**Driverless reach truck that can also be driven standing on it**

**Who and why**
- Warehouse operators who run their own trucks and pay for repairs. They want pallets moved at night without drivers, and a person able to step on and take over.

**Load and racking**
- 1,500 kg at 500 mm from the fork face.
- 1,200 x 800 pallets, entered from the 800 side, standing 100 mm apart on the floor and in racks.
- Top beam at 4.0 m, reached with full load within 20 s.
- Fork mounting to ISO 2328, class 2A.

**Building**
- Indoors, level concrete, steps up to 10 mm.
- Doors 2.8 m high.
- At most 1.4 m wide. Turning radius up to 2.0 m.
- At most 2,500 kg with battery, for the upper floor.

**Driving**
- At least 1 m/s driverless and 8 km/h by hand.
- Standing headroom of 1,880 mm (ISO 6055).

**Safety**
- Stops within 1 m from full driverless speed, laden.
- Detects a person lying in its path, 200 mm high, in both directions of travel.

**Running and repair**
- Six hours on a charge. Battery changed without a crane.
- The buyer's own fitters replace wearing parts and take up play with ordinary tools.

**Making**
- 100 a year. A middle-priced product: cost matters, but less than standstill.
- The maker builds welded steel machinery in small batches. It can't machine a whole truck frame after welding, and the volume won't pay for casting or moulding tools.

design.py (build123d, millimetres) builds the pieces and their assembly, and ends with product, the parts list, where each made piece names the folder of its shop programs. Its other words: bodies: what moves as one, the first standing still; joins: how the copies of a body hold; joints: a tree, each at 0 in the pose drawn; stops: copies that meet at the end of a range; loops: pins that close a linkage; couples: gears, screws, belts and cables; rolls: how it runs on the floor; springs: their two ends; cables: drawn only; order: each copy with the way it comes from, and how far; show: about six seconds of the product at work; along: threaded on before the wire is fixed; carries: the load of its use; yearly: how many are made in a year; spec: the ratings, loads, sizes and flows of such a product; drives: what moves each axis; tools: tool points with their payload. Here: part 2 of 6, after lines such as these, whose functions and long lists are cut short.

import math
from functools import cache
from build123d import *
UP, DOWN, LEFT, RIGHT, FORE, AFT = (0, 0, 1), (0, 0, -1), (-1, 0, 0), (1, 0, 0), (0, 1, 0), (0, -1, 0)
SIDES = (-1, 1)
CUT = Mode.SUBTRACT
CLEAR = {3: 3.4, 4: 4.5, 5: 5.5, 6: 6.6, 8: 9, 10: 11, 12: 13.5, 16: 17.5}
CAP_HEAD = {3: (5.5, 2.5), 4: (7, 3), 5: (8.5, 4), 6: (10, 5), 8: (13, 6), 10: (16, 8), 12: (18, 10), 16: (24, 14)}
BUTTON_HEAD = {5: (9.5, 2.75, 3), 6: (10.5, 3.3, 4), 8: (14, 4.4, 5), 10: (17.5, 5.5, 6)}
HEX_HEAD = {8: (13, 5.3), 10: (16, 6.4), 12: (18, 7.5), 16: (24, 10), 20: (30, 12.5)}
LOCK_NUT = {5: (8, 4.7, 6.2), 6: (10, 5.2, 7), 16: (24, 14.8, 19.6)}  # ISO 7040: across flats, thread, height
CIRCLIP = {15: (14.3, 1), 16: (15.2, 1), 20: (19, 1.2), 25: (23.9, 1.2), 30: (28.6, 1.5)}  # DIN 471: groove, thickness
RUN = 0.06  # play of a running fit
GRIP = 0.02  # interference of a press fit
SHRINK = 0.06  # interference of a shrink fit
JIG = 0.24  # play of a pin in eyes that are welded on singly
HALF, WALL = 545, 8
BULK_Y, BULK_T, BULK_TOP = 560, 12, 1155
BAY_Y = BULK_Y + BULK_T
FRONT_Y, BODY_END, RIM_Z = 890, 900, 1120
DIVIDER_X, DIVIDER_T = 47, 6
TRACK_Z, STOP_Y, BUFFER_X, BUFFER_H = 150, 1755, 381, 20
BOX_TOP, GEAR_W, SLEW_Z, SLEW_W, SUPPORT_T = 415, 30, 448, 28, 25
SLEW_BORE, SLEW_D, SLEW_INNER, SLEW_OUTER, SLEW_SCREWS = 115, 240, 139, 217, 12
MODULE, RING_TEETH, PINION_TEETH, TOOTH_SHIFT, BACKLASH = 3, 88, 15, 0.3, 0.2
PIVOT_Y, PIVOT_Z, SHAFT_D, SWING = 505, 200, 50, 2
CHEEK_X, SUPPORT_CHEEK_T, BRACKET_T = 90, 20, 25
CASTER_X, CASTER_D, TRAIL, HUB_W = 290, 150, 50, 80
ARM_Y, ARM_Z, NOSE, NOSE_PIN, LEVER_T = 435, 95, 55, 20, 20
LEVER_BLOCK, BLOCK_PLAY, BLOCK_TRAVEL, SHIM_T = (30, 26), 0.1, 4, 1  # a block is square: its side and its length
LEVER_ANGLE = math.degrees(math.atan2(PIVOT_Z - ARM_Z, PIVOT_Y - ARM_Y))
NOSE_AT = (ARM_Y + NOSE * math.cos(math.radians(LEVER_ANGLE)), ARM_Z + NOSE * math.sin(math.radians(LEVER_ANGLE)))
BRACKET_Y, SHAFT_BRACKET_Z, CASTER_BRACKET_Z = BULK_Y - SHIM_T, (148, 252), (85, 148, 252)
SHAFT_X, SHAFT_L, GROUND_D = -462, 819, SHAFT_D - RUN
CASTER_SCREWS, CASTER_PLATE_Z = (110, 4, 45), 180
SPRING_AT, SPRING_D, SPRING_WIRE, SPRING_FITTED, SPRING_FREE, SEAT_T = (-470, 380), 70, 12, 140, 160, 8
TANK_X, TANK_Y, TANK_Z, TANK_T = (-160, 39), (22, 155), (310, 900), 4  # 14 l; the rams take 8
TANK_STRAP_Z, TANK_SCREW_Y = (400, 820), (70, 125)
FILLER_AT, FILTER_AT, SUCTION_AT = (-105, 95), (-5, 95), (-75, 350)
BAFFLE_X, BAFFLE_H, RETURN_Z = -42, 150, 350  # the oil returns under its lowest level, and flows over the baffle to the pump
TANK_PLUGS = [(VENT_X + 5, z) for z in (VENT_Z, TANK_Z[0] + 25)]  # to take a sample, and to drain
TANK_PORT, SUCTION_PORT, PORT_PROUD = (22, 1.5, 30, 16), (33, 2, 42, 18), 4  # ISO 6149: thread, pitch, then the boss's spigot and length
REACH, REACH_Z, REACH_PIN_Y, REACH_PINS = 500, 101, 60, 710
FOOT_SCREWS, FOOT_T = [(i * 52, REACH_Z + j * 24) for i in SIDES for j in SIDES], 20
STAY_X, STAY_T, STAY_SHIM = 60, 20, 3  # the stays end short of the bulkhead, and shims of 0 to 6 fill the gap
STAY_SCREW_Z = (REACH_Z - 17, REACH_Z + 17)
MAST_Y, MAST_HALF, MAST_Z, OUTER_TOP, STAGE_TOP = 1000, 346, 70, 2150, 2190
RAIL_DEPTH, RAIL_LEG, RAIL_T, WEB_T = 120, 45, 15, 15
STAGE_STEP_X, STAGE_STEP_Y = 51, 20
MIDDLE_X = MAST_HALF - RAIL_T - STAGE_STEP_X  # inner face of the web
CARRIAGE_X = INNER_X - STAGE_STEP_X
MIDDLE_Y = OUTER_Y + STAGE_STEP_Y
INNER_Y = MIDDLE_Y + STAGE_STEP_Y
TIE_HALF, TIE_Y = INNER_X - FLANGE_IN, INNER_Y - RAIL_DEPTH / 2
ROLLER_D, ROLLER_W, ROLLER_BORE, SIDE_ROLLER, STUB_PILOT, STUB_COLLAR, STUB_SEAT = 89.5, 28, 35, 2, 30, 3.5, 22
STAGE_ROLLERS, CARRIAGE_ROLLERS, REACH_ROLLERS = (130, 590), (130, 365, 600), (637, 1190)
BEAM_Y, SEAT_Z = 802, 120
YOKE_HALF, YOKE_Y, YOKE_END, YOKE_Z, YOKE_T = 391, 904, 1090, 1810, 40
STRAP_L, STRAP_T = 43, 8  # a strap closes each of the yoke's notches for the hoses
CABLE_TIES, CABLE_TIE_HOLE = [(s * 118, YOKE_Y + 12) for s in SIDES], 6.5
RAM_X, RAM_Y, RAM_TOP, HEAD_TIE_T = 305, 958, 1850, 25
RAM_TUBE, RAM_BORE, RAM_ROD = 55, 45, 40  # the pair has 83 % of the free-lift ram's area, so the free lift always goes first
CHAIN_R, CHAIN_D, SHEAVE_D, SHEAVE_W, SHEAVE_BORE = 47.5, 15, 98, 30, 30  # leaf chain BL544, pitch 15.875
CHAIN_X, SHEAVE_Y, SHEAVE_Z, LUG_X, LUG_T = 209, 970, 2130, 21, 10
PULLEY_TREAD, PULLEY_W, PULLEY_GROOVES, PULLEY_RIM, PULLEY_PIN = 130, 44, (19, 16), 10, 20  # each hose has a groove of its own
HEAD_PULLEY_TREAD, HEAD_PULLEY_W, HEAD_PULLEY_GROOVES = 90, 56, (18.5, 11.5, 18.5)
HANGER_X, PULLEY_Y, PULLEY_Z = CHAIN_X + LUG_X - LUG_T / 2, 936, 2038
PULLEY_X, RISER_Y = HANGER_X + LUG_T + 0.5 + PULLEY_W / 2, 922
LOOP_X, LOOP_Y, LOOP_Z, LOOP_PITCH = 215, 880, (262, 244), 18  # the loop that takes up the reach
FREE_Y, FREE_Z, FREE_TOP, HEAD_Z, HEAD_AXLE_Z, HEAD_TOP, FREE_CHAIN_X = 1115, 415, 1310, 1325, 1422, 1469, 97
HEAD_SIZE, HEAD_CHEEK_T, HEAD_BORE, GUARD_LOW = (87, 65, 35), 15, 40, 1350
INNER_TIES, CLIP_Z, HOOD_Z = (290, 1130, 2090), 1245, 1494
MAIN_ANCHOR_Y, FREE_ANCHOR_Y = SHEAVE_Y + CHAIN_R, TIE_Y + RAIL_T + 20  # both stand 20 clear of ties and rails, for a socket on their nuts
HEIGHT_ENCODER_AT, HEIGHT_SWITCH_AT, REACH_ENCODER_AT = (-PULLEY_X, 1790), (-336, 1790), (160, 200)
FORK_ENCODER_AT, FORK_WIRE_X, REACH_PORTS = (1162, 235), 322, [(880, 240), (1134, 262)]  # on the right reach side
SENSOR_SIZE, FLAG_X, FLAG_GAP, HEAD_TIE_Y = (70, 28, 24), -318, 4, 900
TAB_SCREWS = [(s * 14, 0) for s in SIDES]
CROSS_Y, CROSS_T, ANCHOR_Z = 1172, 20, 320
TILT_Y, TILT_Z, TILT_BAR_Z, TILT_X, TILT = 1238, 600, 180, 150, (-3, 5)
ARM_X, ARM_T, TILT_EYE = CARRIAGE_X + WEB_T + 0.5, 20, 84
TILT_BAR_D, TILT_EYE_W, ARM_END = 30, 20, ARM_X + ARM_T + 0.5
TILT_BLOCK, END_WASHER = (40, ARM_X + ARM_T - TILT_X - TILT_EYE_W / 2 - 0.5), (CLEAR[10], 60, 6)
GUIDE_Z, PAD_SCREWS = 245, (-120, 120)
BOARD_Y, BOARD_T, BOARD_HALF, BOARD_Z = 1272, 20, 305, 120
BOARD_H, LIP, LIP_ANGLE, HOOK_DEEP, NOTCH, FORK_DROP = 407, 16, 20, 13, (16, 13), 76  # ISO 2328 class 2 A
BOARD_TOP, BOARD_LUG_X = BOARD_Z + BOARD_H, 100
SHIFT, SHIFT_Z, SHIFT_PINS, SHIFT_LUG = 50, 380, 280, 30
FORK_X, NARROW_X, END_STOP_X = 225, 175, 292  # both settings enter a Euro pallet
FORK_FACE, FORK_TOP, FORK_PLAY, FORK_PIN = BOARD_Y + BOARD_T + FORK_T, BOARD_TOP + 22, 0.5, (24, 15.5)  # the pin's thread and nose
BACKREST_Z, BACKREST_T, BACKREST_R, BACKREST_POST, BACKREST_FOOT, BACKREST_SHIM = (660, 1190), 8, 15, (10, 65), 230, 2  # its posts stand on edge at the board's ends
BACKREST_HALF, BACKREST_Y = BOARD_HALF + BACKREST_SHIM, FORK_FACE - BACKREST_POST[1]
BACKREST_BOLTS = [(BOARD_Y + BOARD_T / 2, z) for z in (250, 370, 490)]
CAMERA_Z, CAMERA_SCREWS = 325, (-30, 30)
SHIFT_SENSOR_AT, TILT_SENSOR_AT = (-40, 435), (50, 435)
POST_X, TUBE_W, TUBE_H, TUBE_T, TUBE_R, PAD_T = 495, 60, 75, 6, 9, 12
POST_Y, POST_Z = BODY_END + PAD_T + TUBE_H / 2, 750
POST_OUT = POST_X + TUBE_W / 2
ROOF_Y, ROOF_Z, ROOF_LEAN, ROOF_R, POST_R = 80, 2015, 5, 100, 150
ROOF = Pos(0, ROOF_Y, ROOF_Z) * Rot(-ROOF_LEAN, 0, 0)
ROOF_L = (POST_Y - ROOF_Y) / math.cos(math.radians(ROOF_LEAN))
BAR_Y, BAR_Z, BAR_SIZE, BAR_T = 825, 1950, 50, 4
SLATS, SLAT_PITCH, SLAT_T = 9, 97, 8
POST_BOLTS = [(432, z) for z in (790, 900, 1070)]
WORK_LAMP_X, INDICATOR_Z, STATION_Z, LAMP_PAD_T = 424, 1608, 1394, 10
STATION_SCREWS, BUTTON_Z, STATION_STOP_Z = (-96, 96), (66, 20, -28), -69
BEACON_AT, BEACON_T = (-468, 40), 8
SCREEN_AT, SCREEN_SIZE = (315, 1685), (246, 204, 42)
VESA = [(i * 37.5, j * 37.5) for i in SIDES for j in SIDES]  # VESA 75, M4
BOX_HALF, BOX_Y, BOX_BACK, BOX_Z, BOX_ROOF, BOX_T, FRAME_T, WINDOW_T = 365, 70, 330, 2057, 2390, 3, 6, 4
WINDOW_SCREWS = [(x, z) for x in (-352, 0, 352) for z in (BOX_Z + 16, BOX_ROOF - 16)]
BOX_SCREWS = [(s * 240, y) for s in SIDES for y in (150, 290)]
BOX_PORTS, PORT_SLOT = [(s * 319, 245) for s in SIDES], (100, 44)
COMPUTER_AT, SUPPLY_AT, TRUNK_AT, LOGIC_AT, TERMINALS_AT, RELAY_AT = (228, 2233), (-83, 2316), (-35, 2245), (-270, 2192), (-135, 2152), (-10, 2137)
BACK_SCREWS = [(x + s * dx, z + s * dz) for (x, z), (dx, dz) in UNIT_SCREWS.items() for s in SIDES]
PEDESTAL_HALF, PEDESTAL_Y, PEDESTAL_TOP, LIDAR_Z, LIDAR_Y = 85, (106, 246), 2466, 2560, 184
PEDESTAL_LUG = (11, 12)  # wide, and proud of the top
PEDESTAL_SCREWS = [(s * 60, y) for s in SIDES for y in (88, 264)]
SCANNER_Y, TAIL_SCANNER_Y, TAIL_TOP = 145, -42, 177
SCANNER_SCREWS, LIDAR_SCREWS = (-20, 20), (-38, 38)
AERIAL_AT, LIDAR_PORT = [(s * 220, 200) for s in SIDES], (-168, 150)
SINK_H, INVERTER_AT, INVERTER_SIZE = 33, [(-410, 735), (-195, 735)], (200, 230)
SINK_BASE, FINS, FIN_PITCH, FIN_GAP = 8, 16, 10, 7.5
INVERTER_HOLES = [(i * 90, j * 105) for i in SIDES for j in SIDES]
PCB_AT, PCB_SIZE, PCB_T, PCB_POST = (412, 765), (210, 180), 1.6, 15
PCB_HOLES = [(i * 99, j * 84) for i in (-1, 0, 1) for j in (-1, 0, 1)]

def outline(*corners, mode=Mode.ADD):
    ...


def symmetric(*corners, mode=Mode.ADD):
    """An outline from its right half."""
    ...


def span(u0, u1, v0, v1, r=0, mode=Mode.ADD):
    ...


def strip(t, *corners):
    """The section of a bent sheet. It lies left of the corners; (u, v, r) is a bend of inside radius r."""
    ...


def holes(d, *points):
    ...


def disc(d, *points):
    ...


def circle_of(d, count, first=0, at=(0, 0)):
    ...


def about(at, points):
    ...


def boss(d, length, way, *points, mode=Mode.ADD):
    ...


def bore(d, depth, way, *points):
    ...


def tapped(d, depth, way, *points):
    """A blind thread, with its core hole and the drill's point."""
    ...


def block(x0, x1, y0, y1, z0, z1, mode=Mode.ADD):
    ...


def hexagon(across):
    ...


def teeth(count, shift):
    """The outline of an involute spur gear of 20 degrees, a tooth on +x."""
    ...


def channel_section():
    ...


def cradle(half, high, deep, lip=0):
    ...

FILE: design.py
def make_shaft_bracket():
    with BuildPart() as bracket:
        with BuildSketch(Plane.YZ):
            outline((BRACKET_Y, 130), (BRACKET_Y, 270), (520, 270, 20), (PIVOT_Y - 45, 232, 35), (PIVOT_Y - 45, 168, 35), (520, 130, 20))
            holes(55, (PIVOT_Y, PIVOT_Z))
        extrude(amount=BRACKET_T / 2, both=True)
        tapped(12, 22, AFT, *((0, BRACKET_Y, z) for z in SHAFT_BRACKET_Z))
    return bracket.part


def make_caster_bracket():
    with BuildPart() as bracket:
        with BuildSketch(Plane.YZ):
            outline((BRACKET_Y, 59), (BRACKET_Y, 270), (520, 270, 20), (PIVOT_Y - 45, 232, 35), (ARM_Y - 36, 120, 30), (ARM_Y - 36, 59, 34))
            holes(55, (PIVOT_Y, PIVOT_Z))
            holes(34, (ARM_Y, ARM_Z))
        extrude(amount=BRACKET_T / 2, both=True)
        tapped(12, 22, AFT, *((0, BRACKET_Y, z) for z in CASTER_BRACKET_Z))
    return bracket.part


def make_lever_hub():  # shrunk on the cross shaft, where it holds 3.4 kN m; the pin only clocks it
    with BuildPart() as hub:
        with BuildSketch(Plane.XZ):
            r, w = (GROUND_D - SHRINK) / 2, HUB_W / 2
            outline((r + 1, -w), (38, -w), (39, 1 - w), (39, w - 1), (38, w), (r + 1, w), (r, w - 1), (r, 1 - w))
        revolve(axis=Axis.Z)
        bore(16, 80, FORE, (0, -40, 0))
    return hub.part


def block_slot(size, turn=0):
    Rectangle(size[0] + BLOCK_TRAVEL, size[0] + BLOCK_PLAY, rotation=turn, mode=CUT)


def slide_block(size, pin):
    """It turns on its pin and slides in a greased slot, so both bear on faces"""
    with BuildPart() as slider:
        with BuildSketch():
            Rectangle(size[0], size[0])
            holes(pin + RUN, (0, 0))
        extrude(amount=size[1])
    return slider.part


def make_lever_block():
    return slide_block(LEVER_BLOCK, NOSE_PIN)


def make_lever():
    with BuildPart() as lever:
        with BuildSketch(Plane.YZ):
            with Locations(Pos(*NOSE_AT) * Rot(0, 0, LEVER_ANGLE)):
                with Locations((20, 0)):
                    RectangleRounded(100, 70, 12)
                block_slot(LEVER_BLOCK)
            disc(104, (PIVOT_Y, PIVOT_Z))
            holes(78.3, (PIVOT_Y, PIVOT_Z))
        extrude(amount=LEVER_T)
    return lever.part


def make_caster_web():
    with BuildPart() as web:
        with BuildSketch(Plane.YZ):
            top = CASTER_PLATE_Z + 20
            outline((400, 60, 33), (470, 60, 33), (486, 140, 30), (455, 170, 20), (450, 245, 40), (305, 215), (305, top), (400, top))
            disc(44, NOSE_AT)
            holes(NOSE_PIN, NOSE_AT)
            holes(39.3, (ARM_Y, ARM_Z))
        extrude(amount=12.5, both=True)
    return web.part


def make_caster_plate():
    with BuildPart() as plate:
        with BuildSketch():
            symmetric((70, -70, 60), (70, 45, 60), (32, 160, 5))
            holes(90.4, (0, 0))
            holes(CLEAR[10], *circle_of(*CASTER_SCREWS))
        extrude(amount=20)
    return plate.part


def make_caster_shaft():
    with BuildPart() as shaft:
        with BuildSketch(Plane.XZ):
            r, w, end = 15 - RUN / 2, HUB_W / 2, HUB_W / 2 + BRACKET_T
            outline((0, -end), (r - 1, -end), (r, 1 - end), (r, -w), (19.5, -w), (19.5, w), (r, w), (r, end - 1), (r - 1, end), (0, end))
        revolve(axis=Axis.Z)
    return shaft.part


def make_caster_housing():  # seats for bearings 30207 and 30206
    with BuildPart() as housing:
        with BuildSketch(Plane.XZ):
            lower, upper = 72 / 2 - GRIP, 62 / 2 - GRIP
            outline((lower + 0.5, 0), (68, 0), (68, 12), (45, 12), (45, 61), (44, 62), (upper + 0.5, 62), (upper, 61.5), (upper, 46), (28, 46), (28, 15.25), (lower, 15.25), (lower, 0.5))
        revolve(axis=Axis.Z)
        bore(10, 12, UP, *circle_of(*CASTER_SCREWS))
    return housing.part


def make_caster_stem():  # M30 x 1.5 at the top
    with BuildPart() as stem:
        with BuildSketch(Plane.XZ):
            lower, upper = (35 + GRIP) / 2, (30 + GRIP) / 2
            outline((0, 0), (39, 0), (39, 9), (22, 9), (22, 12), (lower, 12), (lower, 30), (16.5, 31), (upper, 31), (upper, 74), (13.8, 74), (13.8, 78), (15, 78), (15, 89), (14, 90), (0, 90))
        revolve(axis=Axis.Z)
    return stem.part


def make_caster_block():
    with BuildPart() as arm:
        with BuildSketch(Plane.YZ):
            outline((-TRAIL - 28, 47, 26), (28 - TRAIL, 47, 26), (32, 140), (32, 153), (-32, 153), (-TRAIL - 28, 95, 26))
            holes(25, (-TRAIL, CASTER_D / 2))
        extrude(amount=12.5, both=True)
    return arm.part


def make_caster_axle():
    with BuildPart() as axle:
        with BuildSketch(Plane.XZ):
            r, seat, groove = 10 - RUN / 2, 12.5 + 1.5 * GRIP, CIRCLIP[20][0] / 2
            half = [(seat, 17), (seat - 0.5, 18), (r, 18), (r, 78.2), (groove, 78.2), (groove, 79.5), (r, 79.5), (r, 82.5), (r - 0.5, 83), (0, 83)]
            outline(*half, *((u, -v) for u, v in reversed(half)))
        revolve(axis=Axis.Z)
    return axle.part


def make_spring():
    with BuildPart() as spring:
        boss(SPRING_D, SPRING_FITTED, UP, (0, 0))
        bore(SPRING_D - 2 * SPRING_WIRE, SPRING_FITTED, UP, (0, 0))
    return spring.part


def make_spring_seat():
    with BuildPart() as seat:
        with BuildSketch(Plane.XZ):
            outline((0, 4), (10.5, 4), (10.5, 0), (36.5, 0), (36.5, SEAT_T), (22, SEAT_T), (22, 18), (20, 20), (0, 20))
        revolve(axis=Axis.Z)
    return seat.part


@cache
def make_ring_gear():
    with BuildPart() as gear:
        with BuildSketch():
            teeth(RING_TEETH, -TOOTH_SHIFT)
        extrude(amount=GEAR_W)
        boss(160, SLEW_Z - BOX_TOP, UP, (0, 0))
        boss(SLEW_BORE - RUN, SLEW_Z - BOX_TOP + 5, UP, (0, 0))  # spigot in the slewing bearing
        bore(100, SLEW_Z - BOX_TOP + 5, UP, (0, 0))
        bore(CLEAR[8], SLEW_Z - BOX_TOP, UP, *circle_of(SLEW_INNER, SLEW_SCREWS))
    return gear.part


def make_pinion():  # keyway to DIN 6885
    with BuildPart() as pinion:
        with BuildSketch():
            teeth(PINION_TEETH, TOOTH_SHIFT)
            holes(20, (0, 0))
            span(0, 12.8, -3, 3, mode=CUT)
        extrude(amount=GEAR_W + 2)
    return pinion.part


def make_encoder_pinion():  # keyway to DIN 6885
    with BuildPart() as pinion:
        with BuildSketch():
            teeth(PINION_TEETH, TOOTH_SHIFT)
            holes(12, (0, 0))
            span(0, 7.8, -2, 2, mode=CUT)
        extrude(amount=15)
    return pinion.part


# ---------------------------------------------------------------- tank and cylinder mounts


def make_tank_shell():
    with BuildPart() as shell:
        with BuildSketch(Plane.XY.offset(TANK_Z[0])):
            strip(TANK_T, (TANK_X[0], TANK_Y[1]), (TANK_X[0], TANK_Y[0], 5), (TANK_X[1], TANK_Y[0], 5), (TANK_X[1], TANK_Y[1]))
        extrude(amount=TANK_Z[1] - TANK_Z[0])
        bore(TANK_PORT[2] + 0.3, TANK_T, FORE, *((x, TANK_Y[0], z) for x, z in TANK_PLUGS))
    return shell.part


def make_tank_back():
    with BuildPart() as back:
        x0, x1, y = TANK_X[0] + TANK_T, TANK_X[1] - TANK_T, TANK_Y[0] + TANK_T
        with BuildSketch(Plane.YZ.offset(x0)):
            strip(TANK_T, (y, TANK_Z[0]), (TANK_Y[1], TANK_Z[0], 5), (TANK_Y[1], TANK_Z[1], 5), (y, TANK_Z[1]))
        extrude(amount=x1 - x0)
        fillet(back.edges().filter_by(Axis.Z).group_by(Axis.Y)[0], 5)
        bore(TANK_PORT[2] + 0.3, TANK_T, DOWN, (*FILLER_AT, TANK_Z[1]), (*FILTER_AT, TANK_Z[1]))
        bore(SUCTION_PORT[2] + 0.3, TANK_T, AFT, (SUCTION_AT[0], TANK_Y[1], SUCTION_AT[1]))
    return back.part


def make_tank_baffle():
    with BuildPart() as baffle:
        with BuildSketch(Plane.YZ):
            rear, front, low = TANK_Y[0] + TANK_T, TANK_Y[1] - TANK_T, TANK_Z[0] + TANK_T
            outline((rear, low), (front - 15, low), (front, low + 15), (front, low + BAFFLE_H), (rear, low + BAFFLE_H))  # the cut corner lets both sides drain
        extrude(amount=3)
    return baffle.part


def port_boss(d, pitch, spigot, length):
    """A threaded boss that is welded into the tank; the wall's outer face is at z = 0"""
    with BuildPart() as port:
        boss(spigot + 6, PORT_PROUD, UP, (0, 0))
        boss(spigot, length - PORT_PROUD, DOWN, (0, 0))
        bore(d, length, DOWN, (0, 0, PORT_PROUD))
    return port.part


def make_tank_boss():
    return port_boss(*TANK_PORT)


def make_suction_boss():
    return port_boss(*SUCTION_PORT)


def make_tank_strap():
    with BuildPart() as strap:
        with BuildSketch(Plane.YZ):
            span(TANK_Y[0] + 12, TANK_Y[1] - 12, -20, 20, 4)
            holes(6, *((y, 0) for y in TANK_SCREW_Y))
        extrude(amount=DIVIDER_X - TANK_X[1])
    return strap.part


def make_cylinder_foot():
    with BuildPart() as foot:
        with BuildSketch(Plane.XZ):
            span(-STAY_X - STAY_T - 6, STAY_X + STAY_T + 6, REACH_Z - 48, REACH_Z + 48, 6)
            holes(10, *FOOT_SCREWS)
        extrude(amount=-FOOT_T)
    return foot.part


def make_cylinder_stay():  # it leads the reach cylinder's force to the bulkhead
    with BuildPart() as stay:
        with BuildSketch(Plane.YZ.offset(-STAY_T / 2)):
            half = [(WALL + FOOT_T, 42), (110, 42, 30), (170, 30, 30), (BULK_Y - STAY_SHIM, 30)]
            outline(*((y, REACH_Z + h, *r) for y, h, *r in half), *((y, REACH_Z - h, *r) for y, h, *r in reversed(half)))
            holes(38, (REACH_PIN_Y, REACH_Z))  # the cylinder's pin is drawn through here
        extrude(amount=STAY_T)
        tapped(10, 22, AFT, *((0, BULK_Y - STAY_SHIM, z) for z in STAY_SCREW_Z))
    return stay.part


def make_cylinder_lug():
    with BuildPart() as lug:
        with BuildSketch():
            outline((REACH_PIN_Y - WALL - FOOT_T, -30), (REACH_PIN_Y - WALL - FOOT_T, 30), (-27, 27, 25), (-27, -27, 25))
            holes(25, (0, 0))
        extrude(amount=6, both=True)
    return lug.part


def clevis_pin(d, grip, high=5):
    """A headed pin with a groove for its circlip; the head bears at z = 0"""
    with BuildPart() as pin:
        with BuildSketch(Plane.XZ):
            r, groove, slot, head = (d - RUN) / 2, CIRCLIP[d][0] / 2, CIRCLIP[d][1] + 0.1, d / 2 + 4
            end = -grip - slot - 3
            outline((0, end), (r - 1, end), (r, end + 1), (r, -grip - slot), (groove, -grip - slot), (groove, -grip), (r, -grip), (r, 0), (head, 0), (head, high - 1), (head - 1, high), (0, high))
        revolve(axis=Axis.Z)
    return pin.part


REACH_GRIP, SHEAVE_GRIP, SHIFT_GRIP = 55.4, 52.4, 41.4


def make_reach_pin():
    return clevis_pin(25, REACH_GRIP)


def make_sheave_pin():
    return clevis_pin(SHEAVE_BORE, SHEAVE_GRIP)


def make_shift_pin():
    return clevis_pin(16, SHIFT_GRIP)


# ---------------------------------------------------------------- reach carriage and mast


def make_reach_side():
    with BuildPart() as side:
        with BuildSketch(Plane.YZ):
            rear, front = REACH_ROLLERS[0] - 38, REACH_ROLLERS[1] + 38
            outline((rear, 112, 30), (720, MAST_Z, 40), (1150, MAST_Z, 40), (front, 112, 30), (front, 195, 30), (1112, 330, 60), (1112, 640, 15), (1010, 640, 15), (915, 268, 25), (760, 268, 60), (rear, 188, 30))
            holes(STUB_PILOT, *((y, TRACK_Z) for y in REACH_ROLLERS))
            holes(16, *REACH_PORTS)  # the fork encoder's lead
            holes(5, *about(FORK_ENCODER_AT, TAB_SCREWS))
        extrude(amount=WEB_T)
    return side.part


def make_hose_tray():  # the moving end of the reach loop is clipped to it
    with BuildPart() as tray:
        with BuildSketch(Plane.YZ.offset(LOOP_X - 10)):
            strip(4, (BEAM_Y + 20, 200), (BEAM_Y + 20, LOOP_Z[1] - 6, 4), (BAY_Y + 12, LOOP_Z[1] - 6))
        extrude(amount=MAST_HALF - LOOP_X + 5)
    return tray.part


def make_reach_beam():
    with BuildPart() as beam:
        with BuildSketch(Plane.XZ):
            span(-MAST_HALF, MAST_HALF, MAST_Z, 200)
        extrude(amount=-40)
    return beam.part


def make_ram_seat():
    with BuildPart() as seat:
        with BuildSketch():
            symmetric((MAST_HALF, YOKE_Y), (MAST_HALF, MAST_Y), (MAST_HALF - RAIL_LEG, MAST_Y), (MAST_HALF - RAIL_LEG - 8, MAST_Y - 8))
            holes(CLEAR[16], *((s * RAM_X, RAM_Y) for s in SIDES))
        extrude(amount=-20)
    return seat.part


def make_outer_rail():
    with BuildPart() as rail:
        with BuildSketch():
            channel_section()
        extrude(amount=OUTER_TOP - MAST_Z)
    return rail.part


def make_mast_strap():
    with BuildPart() as strap:
        with BuildSketch(Plane.XZ):
            Rectangle(STRAP_L, YOKE_T)
            holes(5, *TAB_SCREWS)
        extrude(amount=-STRAP_T)
    return strap.part


def make_mast_yoke():  # it ties the outer rails and anchors both main chains
    with BuildPart() as yoke:
        with BuildSketch():
            flange = MAST_HALF - RAIL_LEG
            symmetric((YOKE_HALF, YOKE_Y, 20), (YOKE_HALF, YOKE_END, 10), (MAST_HALF, YOKE_END), (MAST_HALF, MAST_Y), (flange, MAST_Y), (flange - 21, MAST_Y - 2), (flange - 43, MAST_Y - 10), (150, 975, 40))
            holes(RAM_TUBE + 3, *((s * RAM_X, RAM_Y) for s in SIDES))
            holes(CLEAR[16], *((s * CHAIN_X, SHEAVE_Y - CHAIN_R) for s in SIDES))
            holes(CABLE_TIE_HOLE, *CABLE_TIES)
            for s in SIDES:  # the hoses are clamped in these notches
                span(s * (PULLEY_X - STRAP_L / 2), s * (PULLEY_X + STRAP_L / 2), YOKE_Y - 10, RISER_Y + 9, 6, CUT)
        extrude(amount=-YOKE_T)
        tapped(5, 10, FORE, *((x, YOKE_Y, z - YOKE_Z) for x, z in about(HEIGHT_SWITCH_AT, TAB_SCREWS)))
    return yoke.part


@cache
def stage_rail(side):  # a moving rail of the same profile, its back to the outside
    with BuildPart() as rail:
        with BuildSketch():
            channel_section()
        extrude(amount=STAGE_TOP - MAST_Z)
        bore(STUB_PILOT, RAIL_T, FORE, *((-side * STAGE_STEP_Y, 0, z - MAST_Z) for z in STAGE_ROLLERS))
    return rail.part


def make_left_rail():
    return stage_rail(-1)


def make_right_rail():
    return stage_rail(1)


def make_carriage_stop():  # the top rollers meet it 10 beyond the free lift's end
    with BuildPart() as stop:
        with BuildSketch(Plane.XZ):
            span(0, 30, -35, -5)
        extrude(amount=30, both=True)
    return stop.part


@cache
def make_roller_stub():
    with BuildPart() as stub:
        with BuildSketch(Plane.XZ):
            pilot, seat, end = (STUB_PILOT - RUN) / 2, (ROLLER_BORE + GRIP) / 2, STUB_COLLAR + STUB_SEAT
            outline((0, -WEB_T), (pilot - 3, -WEB_T), (pilot, 3 - WEB_T), (pilot, 0), (22, 0), (22, STUB_COLLAR), (seat, STUB_COLLAR), (seat, end - 1), (seat - 1, end), (0, end))
        revolve(axis=Axis.Z)
    return stub.part


def make_foot_tie():
    with BuildPart() as tie:
        with BuildSketch(Plane.XZ):
            span(-MIDDLE_X - 8, MIDDLE_X + 8, 80, 160, 5)
        extrude(amount=15)
    return tie.part


def make_head_tie():
    with BuildPart() as tie:
        with BuildSketch():
            symmetric((342, HEAD_TIE_Y, 8), (342, MIDDLE_Y + 58, 8), (MIDDLE_X + 1, MIDDLE_Y + 58), (MIDDLE_X + 1, MIDDLE_Y - 46), (MIDDLE_X - 34, MIDDLE_Y - 46), (MIDDLE_X - 34, SHEAVE_Y + 27, 3))
            holes(CLEAR[16], *((s * RAM_X, RAM_Y) for s in SIDES))
        extrude(amount=HEAD_TIE_T)
    return tie.part


def make_sheave_lug():
    with BuildPart() as lug:
        with BuildSketch(Plane.YZ):
            outline((-40, STAGE_TOP - SHEAVE_Z), (-25, -27, 22), (25, -27, 22), (25, STAGE_TOP - SHEAVE_Z))
            holes(SHEAVE_BORE + JIG, (0, 0))
        extrude(amount=LUG_T / 2, both=True)
    return lug.part


def make_pulley_hanger():  # the sheave's outer lug runs on down to the hose pulley
    with BuildPart() as hanger:
        with BuildSketch(Plane.YZ):
            y, z = PULLEY_Y - SHEAVE_Y, PULLEY_Z - SHEAVE_Z
            outline((-40, STAGE_TOP - SHEAVE_Z), (y - 24, z - 22, 20), (y + 20, z - 22, 20), (25, -27, 60), (25, STAGE_TOP - SHEAVE_Z))
            holes(SHEAVE_BORE + JIG, (0, 0))
            holes(PULLEY_PIN + JIG, (y, z))
        extrude(amount=LUG_T / 2, both=True)
    return hanger.part


PULLEY_GRIP = LUG_T + PULLEY_W + 1


def make_pulley_pin():  # its head is welded to the hanger, and is low, so that the chain passes it
    return clevis_pin(PULLEY_PIN, PULLEY_GRIP, 2)


def grooves(wide, widths):
    """Where each groove starts and ends, from the pulley's middle; the ribs are equally thick."""
    rib = (wide - sum(widths)) / (len(widths) + 1)
    starts = [rib * (k + 1) + sum(widths[:k]) - wide / 2 for k in range(len(widths))]
    return [(start, start + width) for start, width in zip(starts, widths)]


def hose_pulley(tread, wide, widths, pin):
    with BuildPart() as pulley:
        with BuildSketch(Plane.XZ):
            r, w, rim = pin / 2 + 0.1, wide / 2, tread / 2 + PULLEY_RIM
            outline((r, w - 0.5), (r + 0.5, w), (rim, w), (rim, -w), (r + 0.5, -w), (r, 0.5 - w))
            for start, end in grooves(wide, widths):
                span(tread / 2, rim, start, end, mode=CUT)
        revolve(axis=Axis.Z)
    return pulley.part


def make_hose_pulley():
    return hose_pulley(PULLEY_TREAD, PULLEY_W, PULLEY_GROOVES, PULLEY_PIN)


def make_head_pulley():
    return hose_pulley(HEAD_PULLEY_TREAD, HEAD_PULLEY_W, HEAD_PULLEY_GROOVES, HEAD_BORE)


def make_switch_flag():  # it lies over the height switch while the mast is down
    with BuildPart() as flag:
        with BuildSketch(Plane.YZ):
            foot = HEIGHT_SWITCH_AT[1] + SENSOR_SIZE[1] / 2 + FLAG_GAP
            strip(4, (HEAD_TIE_Y - 24, foot), (HEAD_TIE_Y, foot, 4), (HEAD_TIE_Y, STAGE_TOP + 20))
        extrude(amount=15, both=True)
    return flag.part


def make_sheave():
    with BuildPart() as sheave:
        with BuildSketch(Plane.XZ):
            tread, w = CHAIN_R - CHAIN_D / 2, SHEAVE_W / 2
            half = [(17, w - 0.5), (17.5, w), (SHEAVE_D / 2, w), (SHEAVE_D / 2, w - 3), (tread, w - 3)]
            outline(*half, *((u, -v) for u, v in reversed(half)))
        revolve(axis=Axis.Z)
    return sheave.part


def make_inner_tie():
    with BuildPart() as tie:
        with BuildSketch(Plane.XZ):
            span(-TIE_HALF, TIE_HALF, 0, 100)
        extrude(amount=20)
    return tie.part


def make_ram_shelf():
    with BuildPart() as shelf:
        with BuildSketch():
            ear = MAIN_ANCHOR_Y - 18.5
            symmetric((180, TIE_Y), (184, ear, 6), (232, ear, 6), (232, TIE_Y), (TIE_HALF, TIE_Y), (TIE_HALF, TIE_Y + RAIL_T), (112, TIE_Y + RAIL_T), (48, FREE_Y + 43, 15))
            holes(CLEAR[16], (0, FREE_Y), *((s * CHAIN_X, MAIN_ANCHOR_Y) for s in SIDES))
        extrude(amount=-25)
    return shelf.part


def make_ram_clip():
    with BuildPart() as clip:
        with BuildSketch():
            symmetric((120, TIE_Y), (120, 1100, 10), (62, 1105, 10), (62, FREE_Y + 20, 4))
            holes(81, (0, FREE_Y))
            span(-29, 29, TIE_Y + 18, FREE_Y - 20, 5, CUT)  # the carriage's hoses are clamped here
            holes(CLEAR[16], *((s * FREE_CHAIN_X, FREE_ANCHOR_Y) for s in SIDES))
        extrude(amount=-15)
    return clip.part


def make_hose_stay():
    with BuildPart() as stay:
        with BuildSketch(Plane.XZ):
            symmetric((73, CLIP_Z), (73, 1338, 8), (54, 1338, 8), (54, FREE_TOP, 6))
        extrude(amount=-10)
    return stay.part


def make_chain_head():
    with BuildPart() as head:
        with BuildSketch():
            Rectangle(*HEAD_SIZE[:2])
            holes(20, (0, 0))
        extrude(amount=HEAD_SIZE[2])
    return head.part


def make_head_cheek():
    with BuildPart() as cheek:
        with BuildSketch(Plane.YZ):
            half, top = HEAD_SIZE[1] / 2, HEAD_TOP - HEAD_AXLE_Z
            symmetric((half, HEAD_Z + HEAD_SIZE[2] - HEAD_AXLE_Z), (half, top, 6))
            holes(HEAD_BORE, (0, 0))
        extrude(amount=HEAD_CHEEK_T / 2, both=True)
        bore(8, top, DOWN, (0, 0, top))
    return cheek.part


AXLE_HALF = FREE_CHAIN_X + SHEAVE_W / 2 + 1


def make_head_axle():
    with BuildPart() as axle:
        with BuildSketch(Plane.XZ):
            r, shoulder = (SHEAVE_BORE - RUN) / 2, FREE_CHAIN_X - SHEAVE_W / 2 - 0.5
            half = [(19.9, shoulder - 1), (18.9, shoulder), (r, shoulder), (r, AXLE_HALF - 1), (r - 1, AXLE_HALF), (0, AXLE_HALF)]
            outline(*half, *((u, -v) for u, v in reversed(half)))
        revolve(axis=Axis.Z)
        tapped(10, 20, DOWN, (0, 0, AXLE_HALF))
        tapped(10, 20, UP, (0, 0, -AXLE_HALF))
    return axle.part


def make_chain_hood():
    with BuildPart() as hood:
        with BuildSketch(Plane.XZ):
            top = HOOD_Z - HEAD_AXLE_Z - 3
            strip(3, (-AXLE_HALF, -20), (-AXLE_HALF, top, 3), (AXLE_HALF, top, 3), (AXLE_HALF, -20))
        extrude(amount=30, both=True)
        bore(CLEAR[10], 2 * AXLE_HALF + 6, RIGHT, (-AXLE_HALF - 3, 0, 0))
    return hood.part


def make_head_guard():
    with BuildPart() as guard:
        with BuildSketch(Plane.YZ):
            top, low = HOOD_Z - HEAD_AXLE_Z - 3, GUARD_LOW - HEAD_AXLE_Z
            symmetric((21, 21, 20), (21, low, 2), (30, low, 2), (30, top))
        extrude(amount=3)
    return guard.part

# ---------------------------------------------------------------- lift carriage, tilt frame, forks


def make_carriage_side():
    with BuildPart() as side:
        with BuildSketch(Plane.YZ):
            outline((1062, 88, 30), (CROSS_Y, 88), (CROSS_Y, 655), (1062, 645, 30))
            holes(STUB_PILOT, *((INNER_Y, z) for z in CARRIAGE_ROLLERS))
        extrude(amount=WEB_T)
    return side.part


TILT_SCREWS = [(s * TILT_X, TILT_BAR_Z + k * 46) for s in SIDES for k in SIDES]


def make_lower_cross_bar():
    with BuildPart() as bar:
        with BuildSketch(Plane.XZ):
            span(-CARRIAGE_X - WEB_T, CARRIAGE_X + WEB_T, TILT_BAR_Z - 72, TILT_BAR_Z + 72, 4)
            holes(52, *((s * TILT_X, TILT_BAR_Z) for s in SIDES))
            holes(CLEAR[12], *TILT_SCREWS)
            for s in SIDES:  # room for the chain adjusters' nuts
                span(s * (FREE_CHAIN_X - 18), s * (FREE_CHAIN_X + 18), TILT_BAR_Z + 16, TILT_BAR_Z + 90, 8, CUT)
        extrude(amount=-CROSS_T)
    return bar.part


def make_upper_cross_bar():
    with BuildPart() as bar:
        with BuildSketch(Plane.XZ):
            end, arm, low, top = CARRIAGE_X + WEB_T, FORK_WIRE_X + 12, TILT_Z - 55, TILT_Z + 55
            outline((-end, low, 4), (end, low, 4), (end, top - 45, 10), (arm - 30, top - 20), (arm, top - 20, 4), (arm, top, 4), (-end, top, 4))  # the arm holds the fork encoder's wire
        extrude(amount=-CROSS_T)
    return bar.part


def make_anchor_bar():
    with BuildPart() as bar:
        with BuildSketch():
            symmetric((CARRIAGE_X, CROSS_Y + CROSS_T), (CARRIAGE_X, 1105), (135, 1105), (125, 1136, 10), (74, 1136, 8), (60, 1164, 8))
            holes(CLEAR[16], *((s * FREE_CHAIN_X, FREE_Y + CHAIN_R) for s in SIDES))
            holes(28, (-TILT_X, 1142))  # tilt hoses
        extrude(amount=-25)
    return bar.part


def make_pivot_lug():
    with BuildPart() as lug:
        with BuildSketch(Plane.YZ):
            outline((CROSS_Y + CROSS_T - TILT_Y, -42), (42, -42, 41), (42, 42, 41), (CROSS_Y + CROSS_T - TILT_Y, 50))
            holes(55, (0, 0))
        extrude(amount=BRACKET_T)
    return lug.part


def held_bar(d):
    """A washer is bolted to each end, so that it can't walk out of the tilt arms"""
    with BuildPart() as bar:
        boss(d, 2 * ARM_END, RIGHT, (-ARM_END, 0, 0))
        for s in SIDES:
            tapped(10, 22, (-s, 0, 0), (s * ARM_END, 0, 0))
    return bar.part


def make_tilt_shaft():
    return held_bar(SHAFT_D)


def make_end_washer():
    return ring(*END_WASHER)


def make_tilt_arm():
    with BuildPart() as arm:
        with BuildSketch(Plane.YZ):
            low = TILT_BAR_Z - TILT_Z
            outline((-32, 0), (-32, low - 36, 12), (32, low - 36, 12), (32, -160, 30), (8, -120, 30), (8, 0))
            holes(TILT_EYE, (0, 0))
            with Locations((0, low - 1)):
                block_slot(TILT_BLOCK, 90)
        extrude(amount=ARM_T)
    return arm.part


def make_tilt_eye():
    with BuildPart() as hub:
        with BuildSketch(Plane.XZ):
            r, rim = (SHAFT_D + JIG) / 2, TILT_EYE / 2
            outline((r + 1, 0), (rim - 1, 0), (rim, 1), (rim, ARM_T - 1), (rim - 1, ARM_T), (r + 1, ARM_T), (r, ARM_T - 1), (r, 1))
        revolve(axis=Axis.Z)
        bore(10, 25, AFT, (0, rim, ARM_T / 2))
    return hub.part


GUIDE_Y = BOARD_Y - 6.2


def make_guide_bar():
    with BuildPart() as bar:
        with BuildSketch(Plane.XZ):
            span(-ARM_X, ARM_X, -30, 30)
            holes(6, *((x, 0) for x in PAD_SCREWS))
        extrude(amount=20)
    return bar.part


def make_wear_pad():
    with BuildPart() as pad:
        with BuildSketch():
            RectangleRounded(350, 50, 5)
        extrude(amount=-6)
        with Locations(*((x, 0) for x in PAD_SCREWS)):
            CounterSinkHole(CLEAR[6] / 2, 7.2, counter_sink_angle=90)
    return pad.part


def make_tilt_bar():
    return held_bar(TILT_BAR_D)


def make_tilt_block():
    return slide_block(TILT_BLOCK, TILT_BAR_D)


def make_shift_lug():
    with BuildPart() as lug:
        with BuildSketch():
            outline((SHIFT_LUG, -19), (SHIFT_LUG, 19), (-17, 17, 16), (-17, -17, 16))
            holes(16, (0, 0))
        extrude(amount=5, both=True)
    return lug.part


BOARD_SENSOR_SCREWS = about(SHIFT_SENSOR_AT, TAB_SCREWS) + about(TILT_SENSOR_AT, TAB_SCREWS)
LIP_Y, LIP_SLOPE = BOARD_Y + BOARD_T - LIP, math.tan(math.radians(LIP_ANGLE))


def make_fork_board():
    with BuildPart() as board:
        with BuildSketch(Plane.XZ):
            span(-BOARD_HALF, BOARD_HALF, BOARD_Z, BOARD_TOP, 6)
            for s in SIDES:
                span(s * 165, s * 255, 300, 440, 20, CUT)
                for x in (NARROW_X, FORK_X):  # notches for the forks' pins
                    span(s * (x - NOTCH[0] / 2), s * (x + NOTCH[0] / 2), BOARD_TOP - NOTCH[1], BOARD_TOP, mode=CUT)
            holes(CLEAR[5], *((x, CAMERA_Z) for x in CAMERA_SCREWS))
            holes(20, (0, CAMERA_Z))
        extrude(amount=-BOARD_T)
        with BuildSketch(Plane.YZ):  # both lips are bevelled at the back
            for z, s in ((BOARD_Z, 1), (BOARD_TOP, -1)):
                outline((0, z), (BOARD_T - LIP, z), (0, z + s * (BOARD_T - LIP) / LIP_SLOPE))
        extrude(amount=BOARD_HALF, both=True, mode=CUT)
        tapped(8, 18, DOWN, *((s * END_STOP_X, BOARD_T - LIP / 2, BOARD_TOP) for s in SIDES))
        tapped(5, 10, FORE, *((x, 0, z) for x, z in BOARD_SENSOR_SCREWS))
        for s in SIDES:
            tapped(10, 22, (-s, 0, 0), *((s * BOARD_HALF, y - BOARD_Y, z) for y, z in BACKREST_BOLTS))
    return board.part


def make_board_lug():
    with BuildPart() as lug:
        with BuildSketch(Plane.YZ):
            back, top = BOARD_Y - TILT_Y, BOARD_TOP - TILT_Z
            outline((4, -135), (back, -135), (back, top), (42, top + 18), (42, 42, 41), (-42, 42, 41), (-42, -25, 40))
            holes(55, (0, 0))
        extrude(amount=BRACKET_T)
    return lug.part


def make_board_hook():
    with BuildPart() as hook:
        with BuildSketch(Plane.YZ):
            inside, top = GUIDE_Y - 20.5, GUIDE_Z + 30.5
            outline((BOARD_Y, top + 45), (BOARD_Y, top), (inside, top), (inside, GUIDE_Z), (inside - 16, GUIDE_Z, 4), (inside - 16, top + 25, 10), (inside + 4, top + 45))
        extrude(amount=20)
    return hook.part


def make_backrest():  # a grid flush with the forks' faces; its upper and lower edges are folded back into rails
    with BuildPart() as rest:
        low, top = BACKREST_Z
        with BuildSketch(Plane.YZ):
            strip(BACKREST_T, (BACKREST_Y, low), (FORK_FACE, low, BACKREST_R), (FORK_FACE, top, BACKREST_R), (BACKREST_Y, top))
        extrude(amount=BACKREST_HALF, both=True)
        with BuildSketch(Plane.XZ.offset(-FORK_FACE)):
            with Locations((0, (low + top) / 2)):
                with GridLocations(120, 0, 5, 1):
                    RectangleRounded(92, top - low - 110, 15)
        extrude(amount=BACKREST_T, mode=CUT)
    return rest.part


def make_backrest_post():
    with BuildPart() as post:
        with BuildSketch(Plane.YZ):
            top = BACKREST_Z[1]
            outline((BACKREST_Y, BACKREST_FOOT, 10), (BACKREST_Y + 40, BACKREST_FOOT, 10), (FORK_FACE, BACKREST_FOOT + 100, 30), (FORK_FACE, top, BACKREST_R + BACKREST_T), (BACKREST_Y, top))
            holes(CLEAR[10], *BACKREST_BOLTS)
        extrude(amount=BACKREST_POST[0])
    return post.part


# ---------------------------------------------------------------- overhead guard


def roof_point(x, along, rise=0):
    return (ROOF * Pos(x, along, rise)).position


def make_guard_hoop():
    with BuildPart() as hoop:
        with BuildLine() as path:
            for s in SIDES:
                FilletPolyline(Vector(s * POST_X, POST_Y, POST_Z), roof_point(s * POST_X, ROOF_L), roof_point(s * POST_X, ROOF_L / 2), radius=POST_R)
            FilletPolyline(roof_point(-POST_X, ROOF_L / 2), roof_point(-POST_X, 0), roof_point(POST_X, 0), roof_point(POST_X, ROOF_L / 2), radius=ROOF_R)
        with BuildSketch(Plane.XY.offset(POST_Z)):
            with Locations((-POST_X, POST_Y)):
                RectangleRounded(TUBE_W, TUBE_H, TUBE_R)
                RectangleRounded(TUBE_W - 2 * TUBE_T, TUBE_H - 2 * TUBE_T, TUBE_R - TUBE_T, mode=CUT)
        sweep(path=path.wire())
        for s in SIDES:
            bore(4, TUBE_T, (-s, 0, 0), *((s * POST_OUT, POST_Y, STATION_Z + z) for z in STATION_SCREWS))
    return hoop.part


def make_post_pad():
    with BuildPart() as pad:
        with BuildSketch(Plane.XZ):
            span(412, POST_OUT + 6, POST_Z - 10, RIM_Z - 10, 8)
            holes(CLEAR[12], *POST_BOLTS)
        extrude(amount=PAD_T / 2, both=True)
    return pad.part


BAR_HALF = POST_X - TUBE_W / 2


def make_guard_bar():
    with BuildPart() as bar:
        with BuildSketch(Plane.YZ):
            RectangleRounded(BAR_SIZE, BAR_SIZE, 2 * BAR_T)
            RectangleRounded(BAR_SIZE - 2 * BAR_T, BAR_SIZE - 2 * BAR_T, BAR_T, mode=CUT)
        extrude(amount=BAR_HALF, both=True)
        bore(6, BAR_T, UP, (0, 0, -BAR_SIZE / 2))  # vent for welding
    return bar.part


@cache
def make_slat():
    with BuildPart() as slat:
        with BuildSketch(Plane.YZ):
            low, high, end, top = roof_point(0, TUBE_W / 2, -29), roof_point(0, TUBE_W / 2, 29), BAR_Y - BAR_SIZE / 2, BOX_Z - 6
            outline((low.Y, low.Z), (end, BAR_Z - 16), (end, BAR_Z + 16), (430, 1998, 80), (BOX_BACK + 15, top, 30), (high.Y + 10, top), (high.Y, high.Z))
        extrude(amount=SLAT_T / 2, both=True)
    return slat.part


def make_cabinet_deck():
    with BuildPart() as deck:
        with BuildSketch():
            span(-BOX_HALF, BOX_HALF, 125, BOX_BACK, 8)
            holes(CLEAR[6], *BOX_SCREWS)
            with Locations(*BOX_PORTS):
                SlotOverall(*PORT_SLOT, rotation=90, mode=CUT)
        extrude(amount=-6)
    return deck.part


GRAB = ((170, TUBE_W / 2), (BAR_HALF, 430))


def make_roof_stay():  # a diagonal stay under the slats
    with BuildPart() as bar:
        with BuildSketch():
            (x0, y0), (x1, y1) = GRAB
            outline((x0 - 12, y0 - 25), (x0 + 10, y0 - 25), (x1 + 25, y1 - 14), (x1 + 25, y1 + 16))
        extrude(amount=-8)
    return bar.part


def make_beacon_plate():
    with BuildPart() as plate:
        with BuildSketch():
            Circle(30)
            holes(8, (0, 0))
        extrude(amount=-BEACON_T)
    return plate.part


def make_lamp_pad():
    with BuildPart() as pad:
        with BuildSketch():
            Circle(16)
            holes(8, (0, 0))
        extrude(amount=LAMP_PAD_T)
    return pad.part


def make_screen_arm():
    with BuildPart() as arm:
        with BuildSketch(Plane.XZ):
            end = POST_OUT - 10 - SCREEN_AT[0]
            symmetric_z = [(-55, 55, 10), (70, 55, 10), (100, 40, 10), (end, 40)]
            outline(*symmetric_z, *((c[0], -c[1], *c[2:]) for c in reversed(symmetric_z)))
            holes(CLEAR[4], *VESA)
        extrude(amount=-PAD_T)
    return arm.part


# ---------------------------------------------------------------- cabinet and sensor mounts


def make_cabinet_shell():
    with BuildPart() as shell:
        with BuildSketch(Plane.XZ.offset(-BOX_BACK)):
            strip(BOX_T, (BOX_HALF, BOX_Z), (BOX_HALF, BOX_ROOF, 3), (-BOX_HALF, BOX_ROOF, 3), (-BOX_HALF, BOX_Z))
        extrude(amount=BOX_BACK - BOX_Y - FRAME_T)
        bore(CLEAR[5], BOX_T, DOWN, *((x, y, BOX_ROOF) for x, y in PEDESTAL_SCREWS))
        bore(CLEAR[6], BOX_T, DOWN, *((x, y, BOX_ROOF) for x, y in AERIAL_AT))
        bore(20, BOX_T, DOWN, (*LIDAR_PORT, BOX_ROOF))
    return shell.part


def make_cabinet_back():
    with BuildPart() as back:
        with BuildSketch(Plane.YZ):
            strip(BOX_T, (BOX_Y + FRAME_T, BOX_Z), (BOX_BACK, BOX_Z, 3), (BOX_BACK, BOX_ROOF - BOX_T))
        extrude(amount=BOX_HALF - BOX_T, both=True)
        fillet(back.edges().filter_by(Axis.Y).group_by(Axis.Z)[-1], 3)
        bore(CLEAR[5], BOX_T, AFT, *((x, BOX_BACK, z) for x, z in BACK_SCREWS))
        bore(CLEAR[6], BOX_T, UP, *((x, y, BOX_Z) for x, y in BOX_SCREWS))
        with BuildSketch(Plane.XY.offset(BOX_Z)):
            with Locations(*BOX_PORTS):
                SlotOverall(*PORT_SLOT, rotation=90)
        extrude(amount=BOX_T, mode=CUT)
        with BuildSketch(Plane.XZ.offset(-BOX_BACK)):  # vents
            with Locations((COMPUTER_AT[0], 2100), (COMPUTER_AT[0], 2355)):
                with GridLocations(22, 0, 8, 1):
                    SlotOverall(36, 8, rotation=90)
        extrude(amount=BOX_T, mode=CUT)
    return back.part


def make_cabinet_frame():
    with BuildPart() as frame:
        with BuildSketch(Plane.XZ):
            span(-BOX_HALF, BOX_HALF, BOX_Z, BOX_ROOF, 6)
            span(25 - BOX_HALF, BOX_HALF - 25, BOX_Z + 32, BOX_ROOF - 34, 3, CUT)
            holes(6, *WINDOW_SCREWS)
        extrude(amount=-FRAME_T)
    return frame.part


def make_window():
    with BuildPart() as window:
        with BuildSketch(Plane.XZ):
            span(1 - BOX_HALF, BOX_HALF - 1, BOX_Z + 1, BOX_ROOF - 1, 6)
            holes(7, *WINDOW_SCREWS)
        extrude(amount=WINDOW_T)
    return window.part


def make_roof_shield():
    with BuildPart() as shield:
        with BuildSketch():
            strip(BOX_T, (201, 255), (201, 300, 3), (-201, 300, 3), (-201, 255))
        extrude(amount=138)
    return shield.part


def make_pedestal():
    with BuildPart() as pedestal:
        with BuildSketch(Plane.YZ):
            rear, front, top = PEDESTAL_Y[0] + BOX_T, PEDESTAL_Y[1] - BOX_T, PEDESTAL_TOP - BOX_T
            strip(BOX_T, (rear - 32, BOX_ROOF), (rear, BOX_ROOF, 3), (rear, top, 3), (front, top, 3), (front, BOX_ROOF, 3), (front + 32, BOX_ROOF))
        extrude(amount=PEDESTAL_HALF, both=True)
        for x0, x1 in ((-PEDESTAL_HALF, PEDESTAL_LUG[0] - PEDESTAL_HALF), (PEDESTAL_HALF - PEDESTAL_LUG[0], PEDESTAL_HALF)):  # two lugs stay unbent, and set the cradle
            block(x0 - 2, x1 + 2, PEDESTAL_Y[0], rear + 18, top - 3, PEDESTAL_TOP, CUT)
            block(x0, x1, PEDESTAL_Y[0], rear, top - 3, PEDESTAL_TOP + PEDESTAL_LUG[1])
        bore(CLEAR[5], BOX_T, UP, *((x, y, BOX_ROOF) for x, y in PEDESTAL_SCREWS))
        bore(CLEAR[5], BOX_T, DOWN, *((x, SCANNER_Y, PEDESTAL_TOP) for x in SCANNER_SCREWS))
    return pedestal.part


def make_scanner_cradle():
    return cradle(73, 46, 62, lip=20)


def make_lidar_stand():
    with BuildPart() as stand:
        with BuildSketch(Plane.YZ):
            strip(4, (LIDAR_Y + 52, PEDESTAL_TOP), (LIDAR_Y + 52, LIDAR_Z, 4), (LIDAR_Y - 52, LIDAR_Z))
        extrude(amount=53, both=True)
        bore(CLEAR[5], 4, DOWN, *((x, LIDAR_Y, LIDAR_Z) for x in LIDAR_SCREWS))
    return stand.part


def make_heat_sink():  # an extrusion that stands on the deck with its fins, so that these form ducts
    with BuildPart() as sink:
        with BuildSketch(Plane.XZ):
            span(-INVERTER_SIZE[0] / 2, INVERTER_SIZE[0] / 2, 0, SINK_H)
            with Locations((0, (SINK_H - SINK_BASE) / 2)):
                with GridLocations(FIN_PITCH, 0, FINS, 1):
                    Rectangle(FIN_GAP, SINK_H - SINK_BASE, mode=CUT)
        extrude(amount=INVERTER_SIZE[1] / 2, both=True)
        bore(CLEAR[6], SINK_H, UP, *INVERTER_HOLES)
    return sink.part


def make_interface_board():
    with BuildPart() as board:
        with BuildSketch():
            RectangleRounded(*PCB_SIZE, 3)
            holes(3.2, *PCB_HOLES)
        extrude(amount=PCB_T)
    return board.part


# ---------------------------------------------------------------- standard parts


@cache
def cap_screw(d, length):
    with BuildPart() as screw:
        boss(d, length, DOWN, (0, 0))
        boss(CAP_HEAD[d][0], d, UP, (0, 0))
        with BuildSketch(Plane.XY.offset(d)):
            hexagon(CAP_HEAD[d][1])
        extrude(amount=-0.55 * d, mode=CUT)
    return screw.part


@cache
def button_screw(d, length):
    across, high, key = BUTTON_HEAD[d]
    with BuildPart() as screw:
        with BuildSketch(Plane.XZ):
            outline((0, -length), (d / 2, -length), (d / 2, 0), (across / 2, 0), (across / 2, 0.2 * high), (0.39 * across, 0.72 * high, 0.6 * d), (0.6 * key, high), (0, high))
        revolve(axis=Axis.Z)
        with BuildSketch(Plane.XY.offset(high)):
            hexagon(key)
        extrude(amount=-0.65 * high, mode=CUT)
    return screw.part


@cache
def hex_bolt(d, length):
    with BuildPart() as bolt:
        with BuildSketch():
            hexagon(HEX_HEAD[d][0])
        extrude(amount=HEX_HEAD[d][1])
        boss(d, length, DOWN, (0, 0))
    return bolt.part


@cache
def nut(d, across, high):
    with BuildPart() as part:
        with BuildSketch():
            hexagon(across)
            holes(d, (0, 0))
        extrude(amount=high)
    return part.part


@cache
def lock_nut(d):
    across, threaded, high = LOCK_NUT[d]
    with BuildPart() as part:
        add(nut(d, across, threaded))
        with BuildSketch(Plane.XZ):
            outline((d / 2, threaded), (0.47 * across, threaded), (0.4 * across, high), (d / 2, high))
        revolve(axis=Axis.Z)
    return part.part


@cache
def spring_pin(d, wall, length):
    with BuildPart() as pin:
        boss(d, length, UP, (0, 0))
        chamfer(pin.edges().filter_by(GeomType.CIRCLE), wall / 2)
        bore(d - 2 * wall, length, UP, (0, 0))
        block(-0.06 * d, 0.06 * d, -d, 0, 0, length, CUT)
    return pin.part


@cache
def set_screw(d, length):
    with BuildPart() as screw:
        boss(d, length, DOWN, (0, 0))
        with BuildSketch():
            hexagon(d / 2)
        extrude(amount=-d / 2, mode=CUT)
    return screw.part


def make_pad_screw():
    with BuildPart() as screw:
        with BuildSketch(Plane.XZ):
            outline((0, -20), (3, -20), (3, -3.72), (6.72, 0), (0, 0))
        revolve(axis=Axis.Z)
        with BuildSketch():
            hexagon(4)
        extrude(amount=-2.5, mode=CUT)
    return screw.part


@cache
def ring(inside, outside, length):
    """A bush, a bearing ring, a washer or, with no inside, a pin."""
    with BuildPart() as part:
        with BuildSketch():
            Circle(outside / 2)
            if inside:
                holes(inside, (0, 0))
        extrude(amount=length)
    return part.part


def grommet(hole, t):
    """It is pushed into a hole in a plate of thickness t, until its flange bears at z = 0."""
    r = hole / 2
    return port_part((r - 2, -t), (r, -t), (r, 0), (r + 3, 0), (r + 3, 2), (r - 2, 2))


@cache
def make_slot_grommet():
    with BuildPart() as edging:
        for grow, depth in ((0, -BOX_T - 6), (6, 2)):
            with BuildSketch():
                SlotOverall(PORT_SLOT[0] + grow, PORT_SLOT[1] + grow, rotation=90)
                SlotOverall(PORT_SLOT[0] - 4, PORT_SLOT[1] - 4, rotation=90, mode=CUT)
            extrude(amount=depth)
    return edging.part


@cache
def circlip(d):
    groove, t = CIRCLIP[d]
    with BuildPart() as clip:
        with BuildSketch():
            disc(groove + 0.22 * d, (0, 0.025 * d))
            span(-0.28 * d, 0.28 * d, -groove / 2 - 0.17 * d, -0.3 * d, 1)
            holes(groove, (0, 0))
            span(-0.09 * d, 0.09 * d, -d, 0, mode=CUT)
        extrude(amount=t)
    return clip.part


# Taper roller bearings: bore, outside, width, cone's width, cup's width, corner, roller, rollers, their lean, height of the apex, from there to a roller
BEARING_30207 = (35, 72, 18.25, 17, 15, 1.5, 8.7, 17, 11.931, -117.359, 129.395)
BEARING_30206 = (30, 62, 17.25, 16, 14, 1, 7.5, 16, 11.927, -100.123, 111.295)
RACE_ANGLE = 13.856


def taper_cup(d, outside, width, cone, cup, corner, roller, count, lean, apex, reach):
    slope = math.tan(math.radians(RACE_ANGLE))
    with BuildPart() as part:
        with BuildSketch(Plane.XZ):
            outline((0.04 - apex * slope, 0), (outside / 2, 0, corner), (outside / 2, cup), (0.04 + (cup - apex) * slope, cup))
        revolve(axis=Axis.Z)
    return part.part


def taper_cone(d, outside, width, cone, cup, corner, roller, count, lean, apex, reach):
    half = math.radians(RACE_ANGLE - lean)
    slope, long, low, high = math.tan(math.radians(lean) - half), 0.68 * cone, width - 0.87 * cone, width - 0.19 * cone
    r_low, r_high = (low - apex) * slope + 0.05, (high - apex) * slope + 0.05
    cage, flare = (d + outside) / 4 + 0.2 * roller, 0.41 * cone * math.tan(math.radians(lean))
    with BuildPart() as part:
        with Locations((0, 0, (low + high) / 2)):
            Cone(cage - flare, cage + flare, 0.82 * cone)
            Cone(cage - flare - 0.12 * roller, cage + flare - 0.12 * roller, 0.82 * cone, mode=CUT)
        with Locations(*(Rot(0, 0, 360 * k / count) * Pos(0, 0, apex) * Rot(0, lean, 0) * Pos(0, 0, reach) for k in range(count))):
            Cone((reach - long / 2) * math.tan(half), (reach + long / 2) * math.tan(half), long)
        with BuildSketch(Plane.XZ):
            toe, rib = r_low + 0.12 * roller, r_high + 0.35 * roller
            outline((d / 2, width - cone), (toe, width - cone), (toe, low), (r_low, low), (r_high, high), (rib, high), (rib, width), (d / 2, width, corner))
        revolve(axis=Axis.Z)
    return part.part


@cache
def buffer(d, high, stud, thread=0):
    with BuildPart() as part:
        boss(d, high, UP, (0, 0))
        boss(8, stud, DOWN, (0, 0))
        if thread:
            bore(8, thread, DOWN, (0, 0, high))
    return part.part


@cache
def standoff(d, across, high, stud):
    with BuildPart() as post:
        with BuildSketch():
            hexagon(across)
        extrude(amount=high)
        boss(d, stud, DOWN, (0, 0))
        bore(d, 3 * d, DOWN, (0, 0, high))
    return post.part
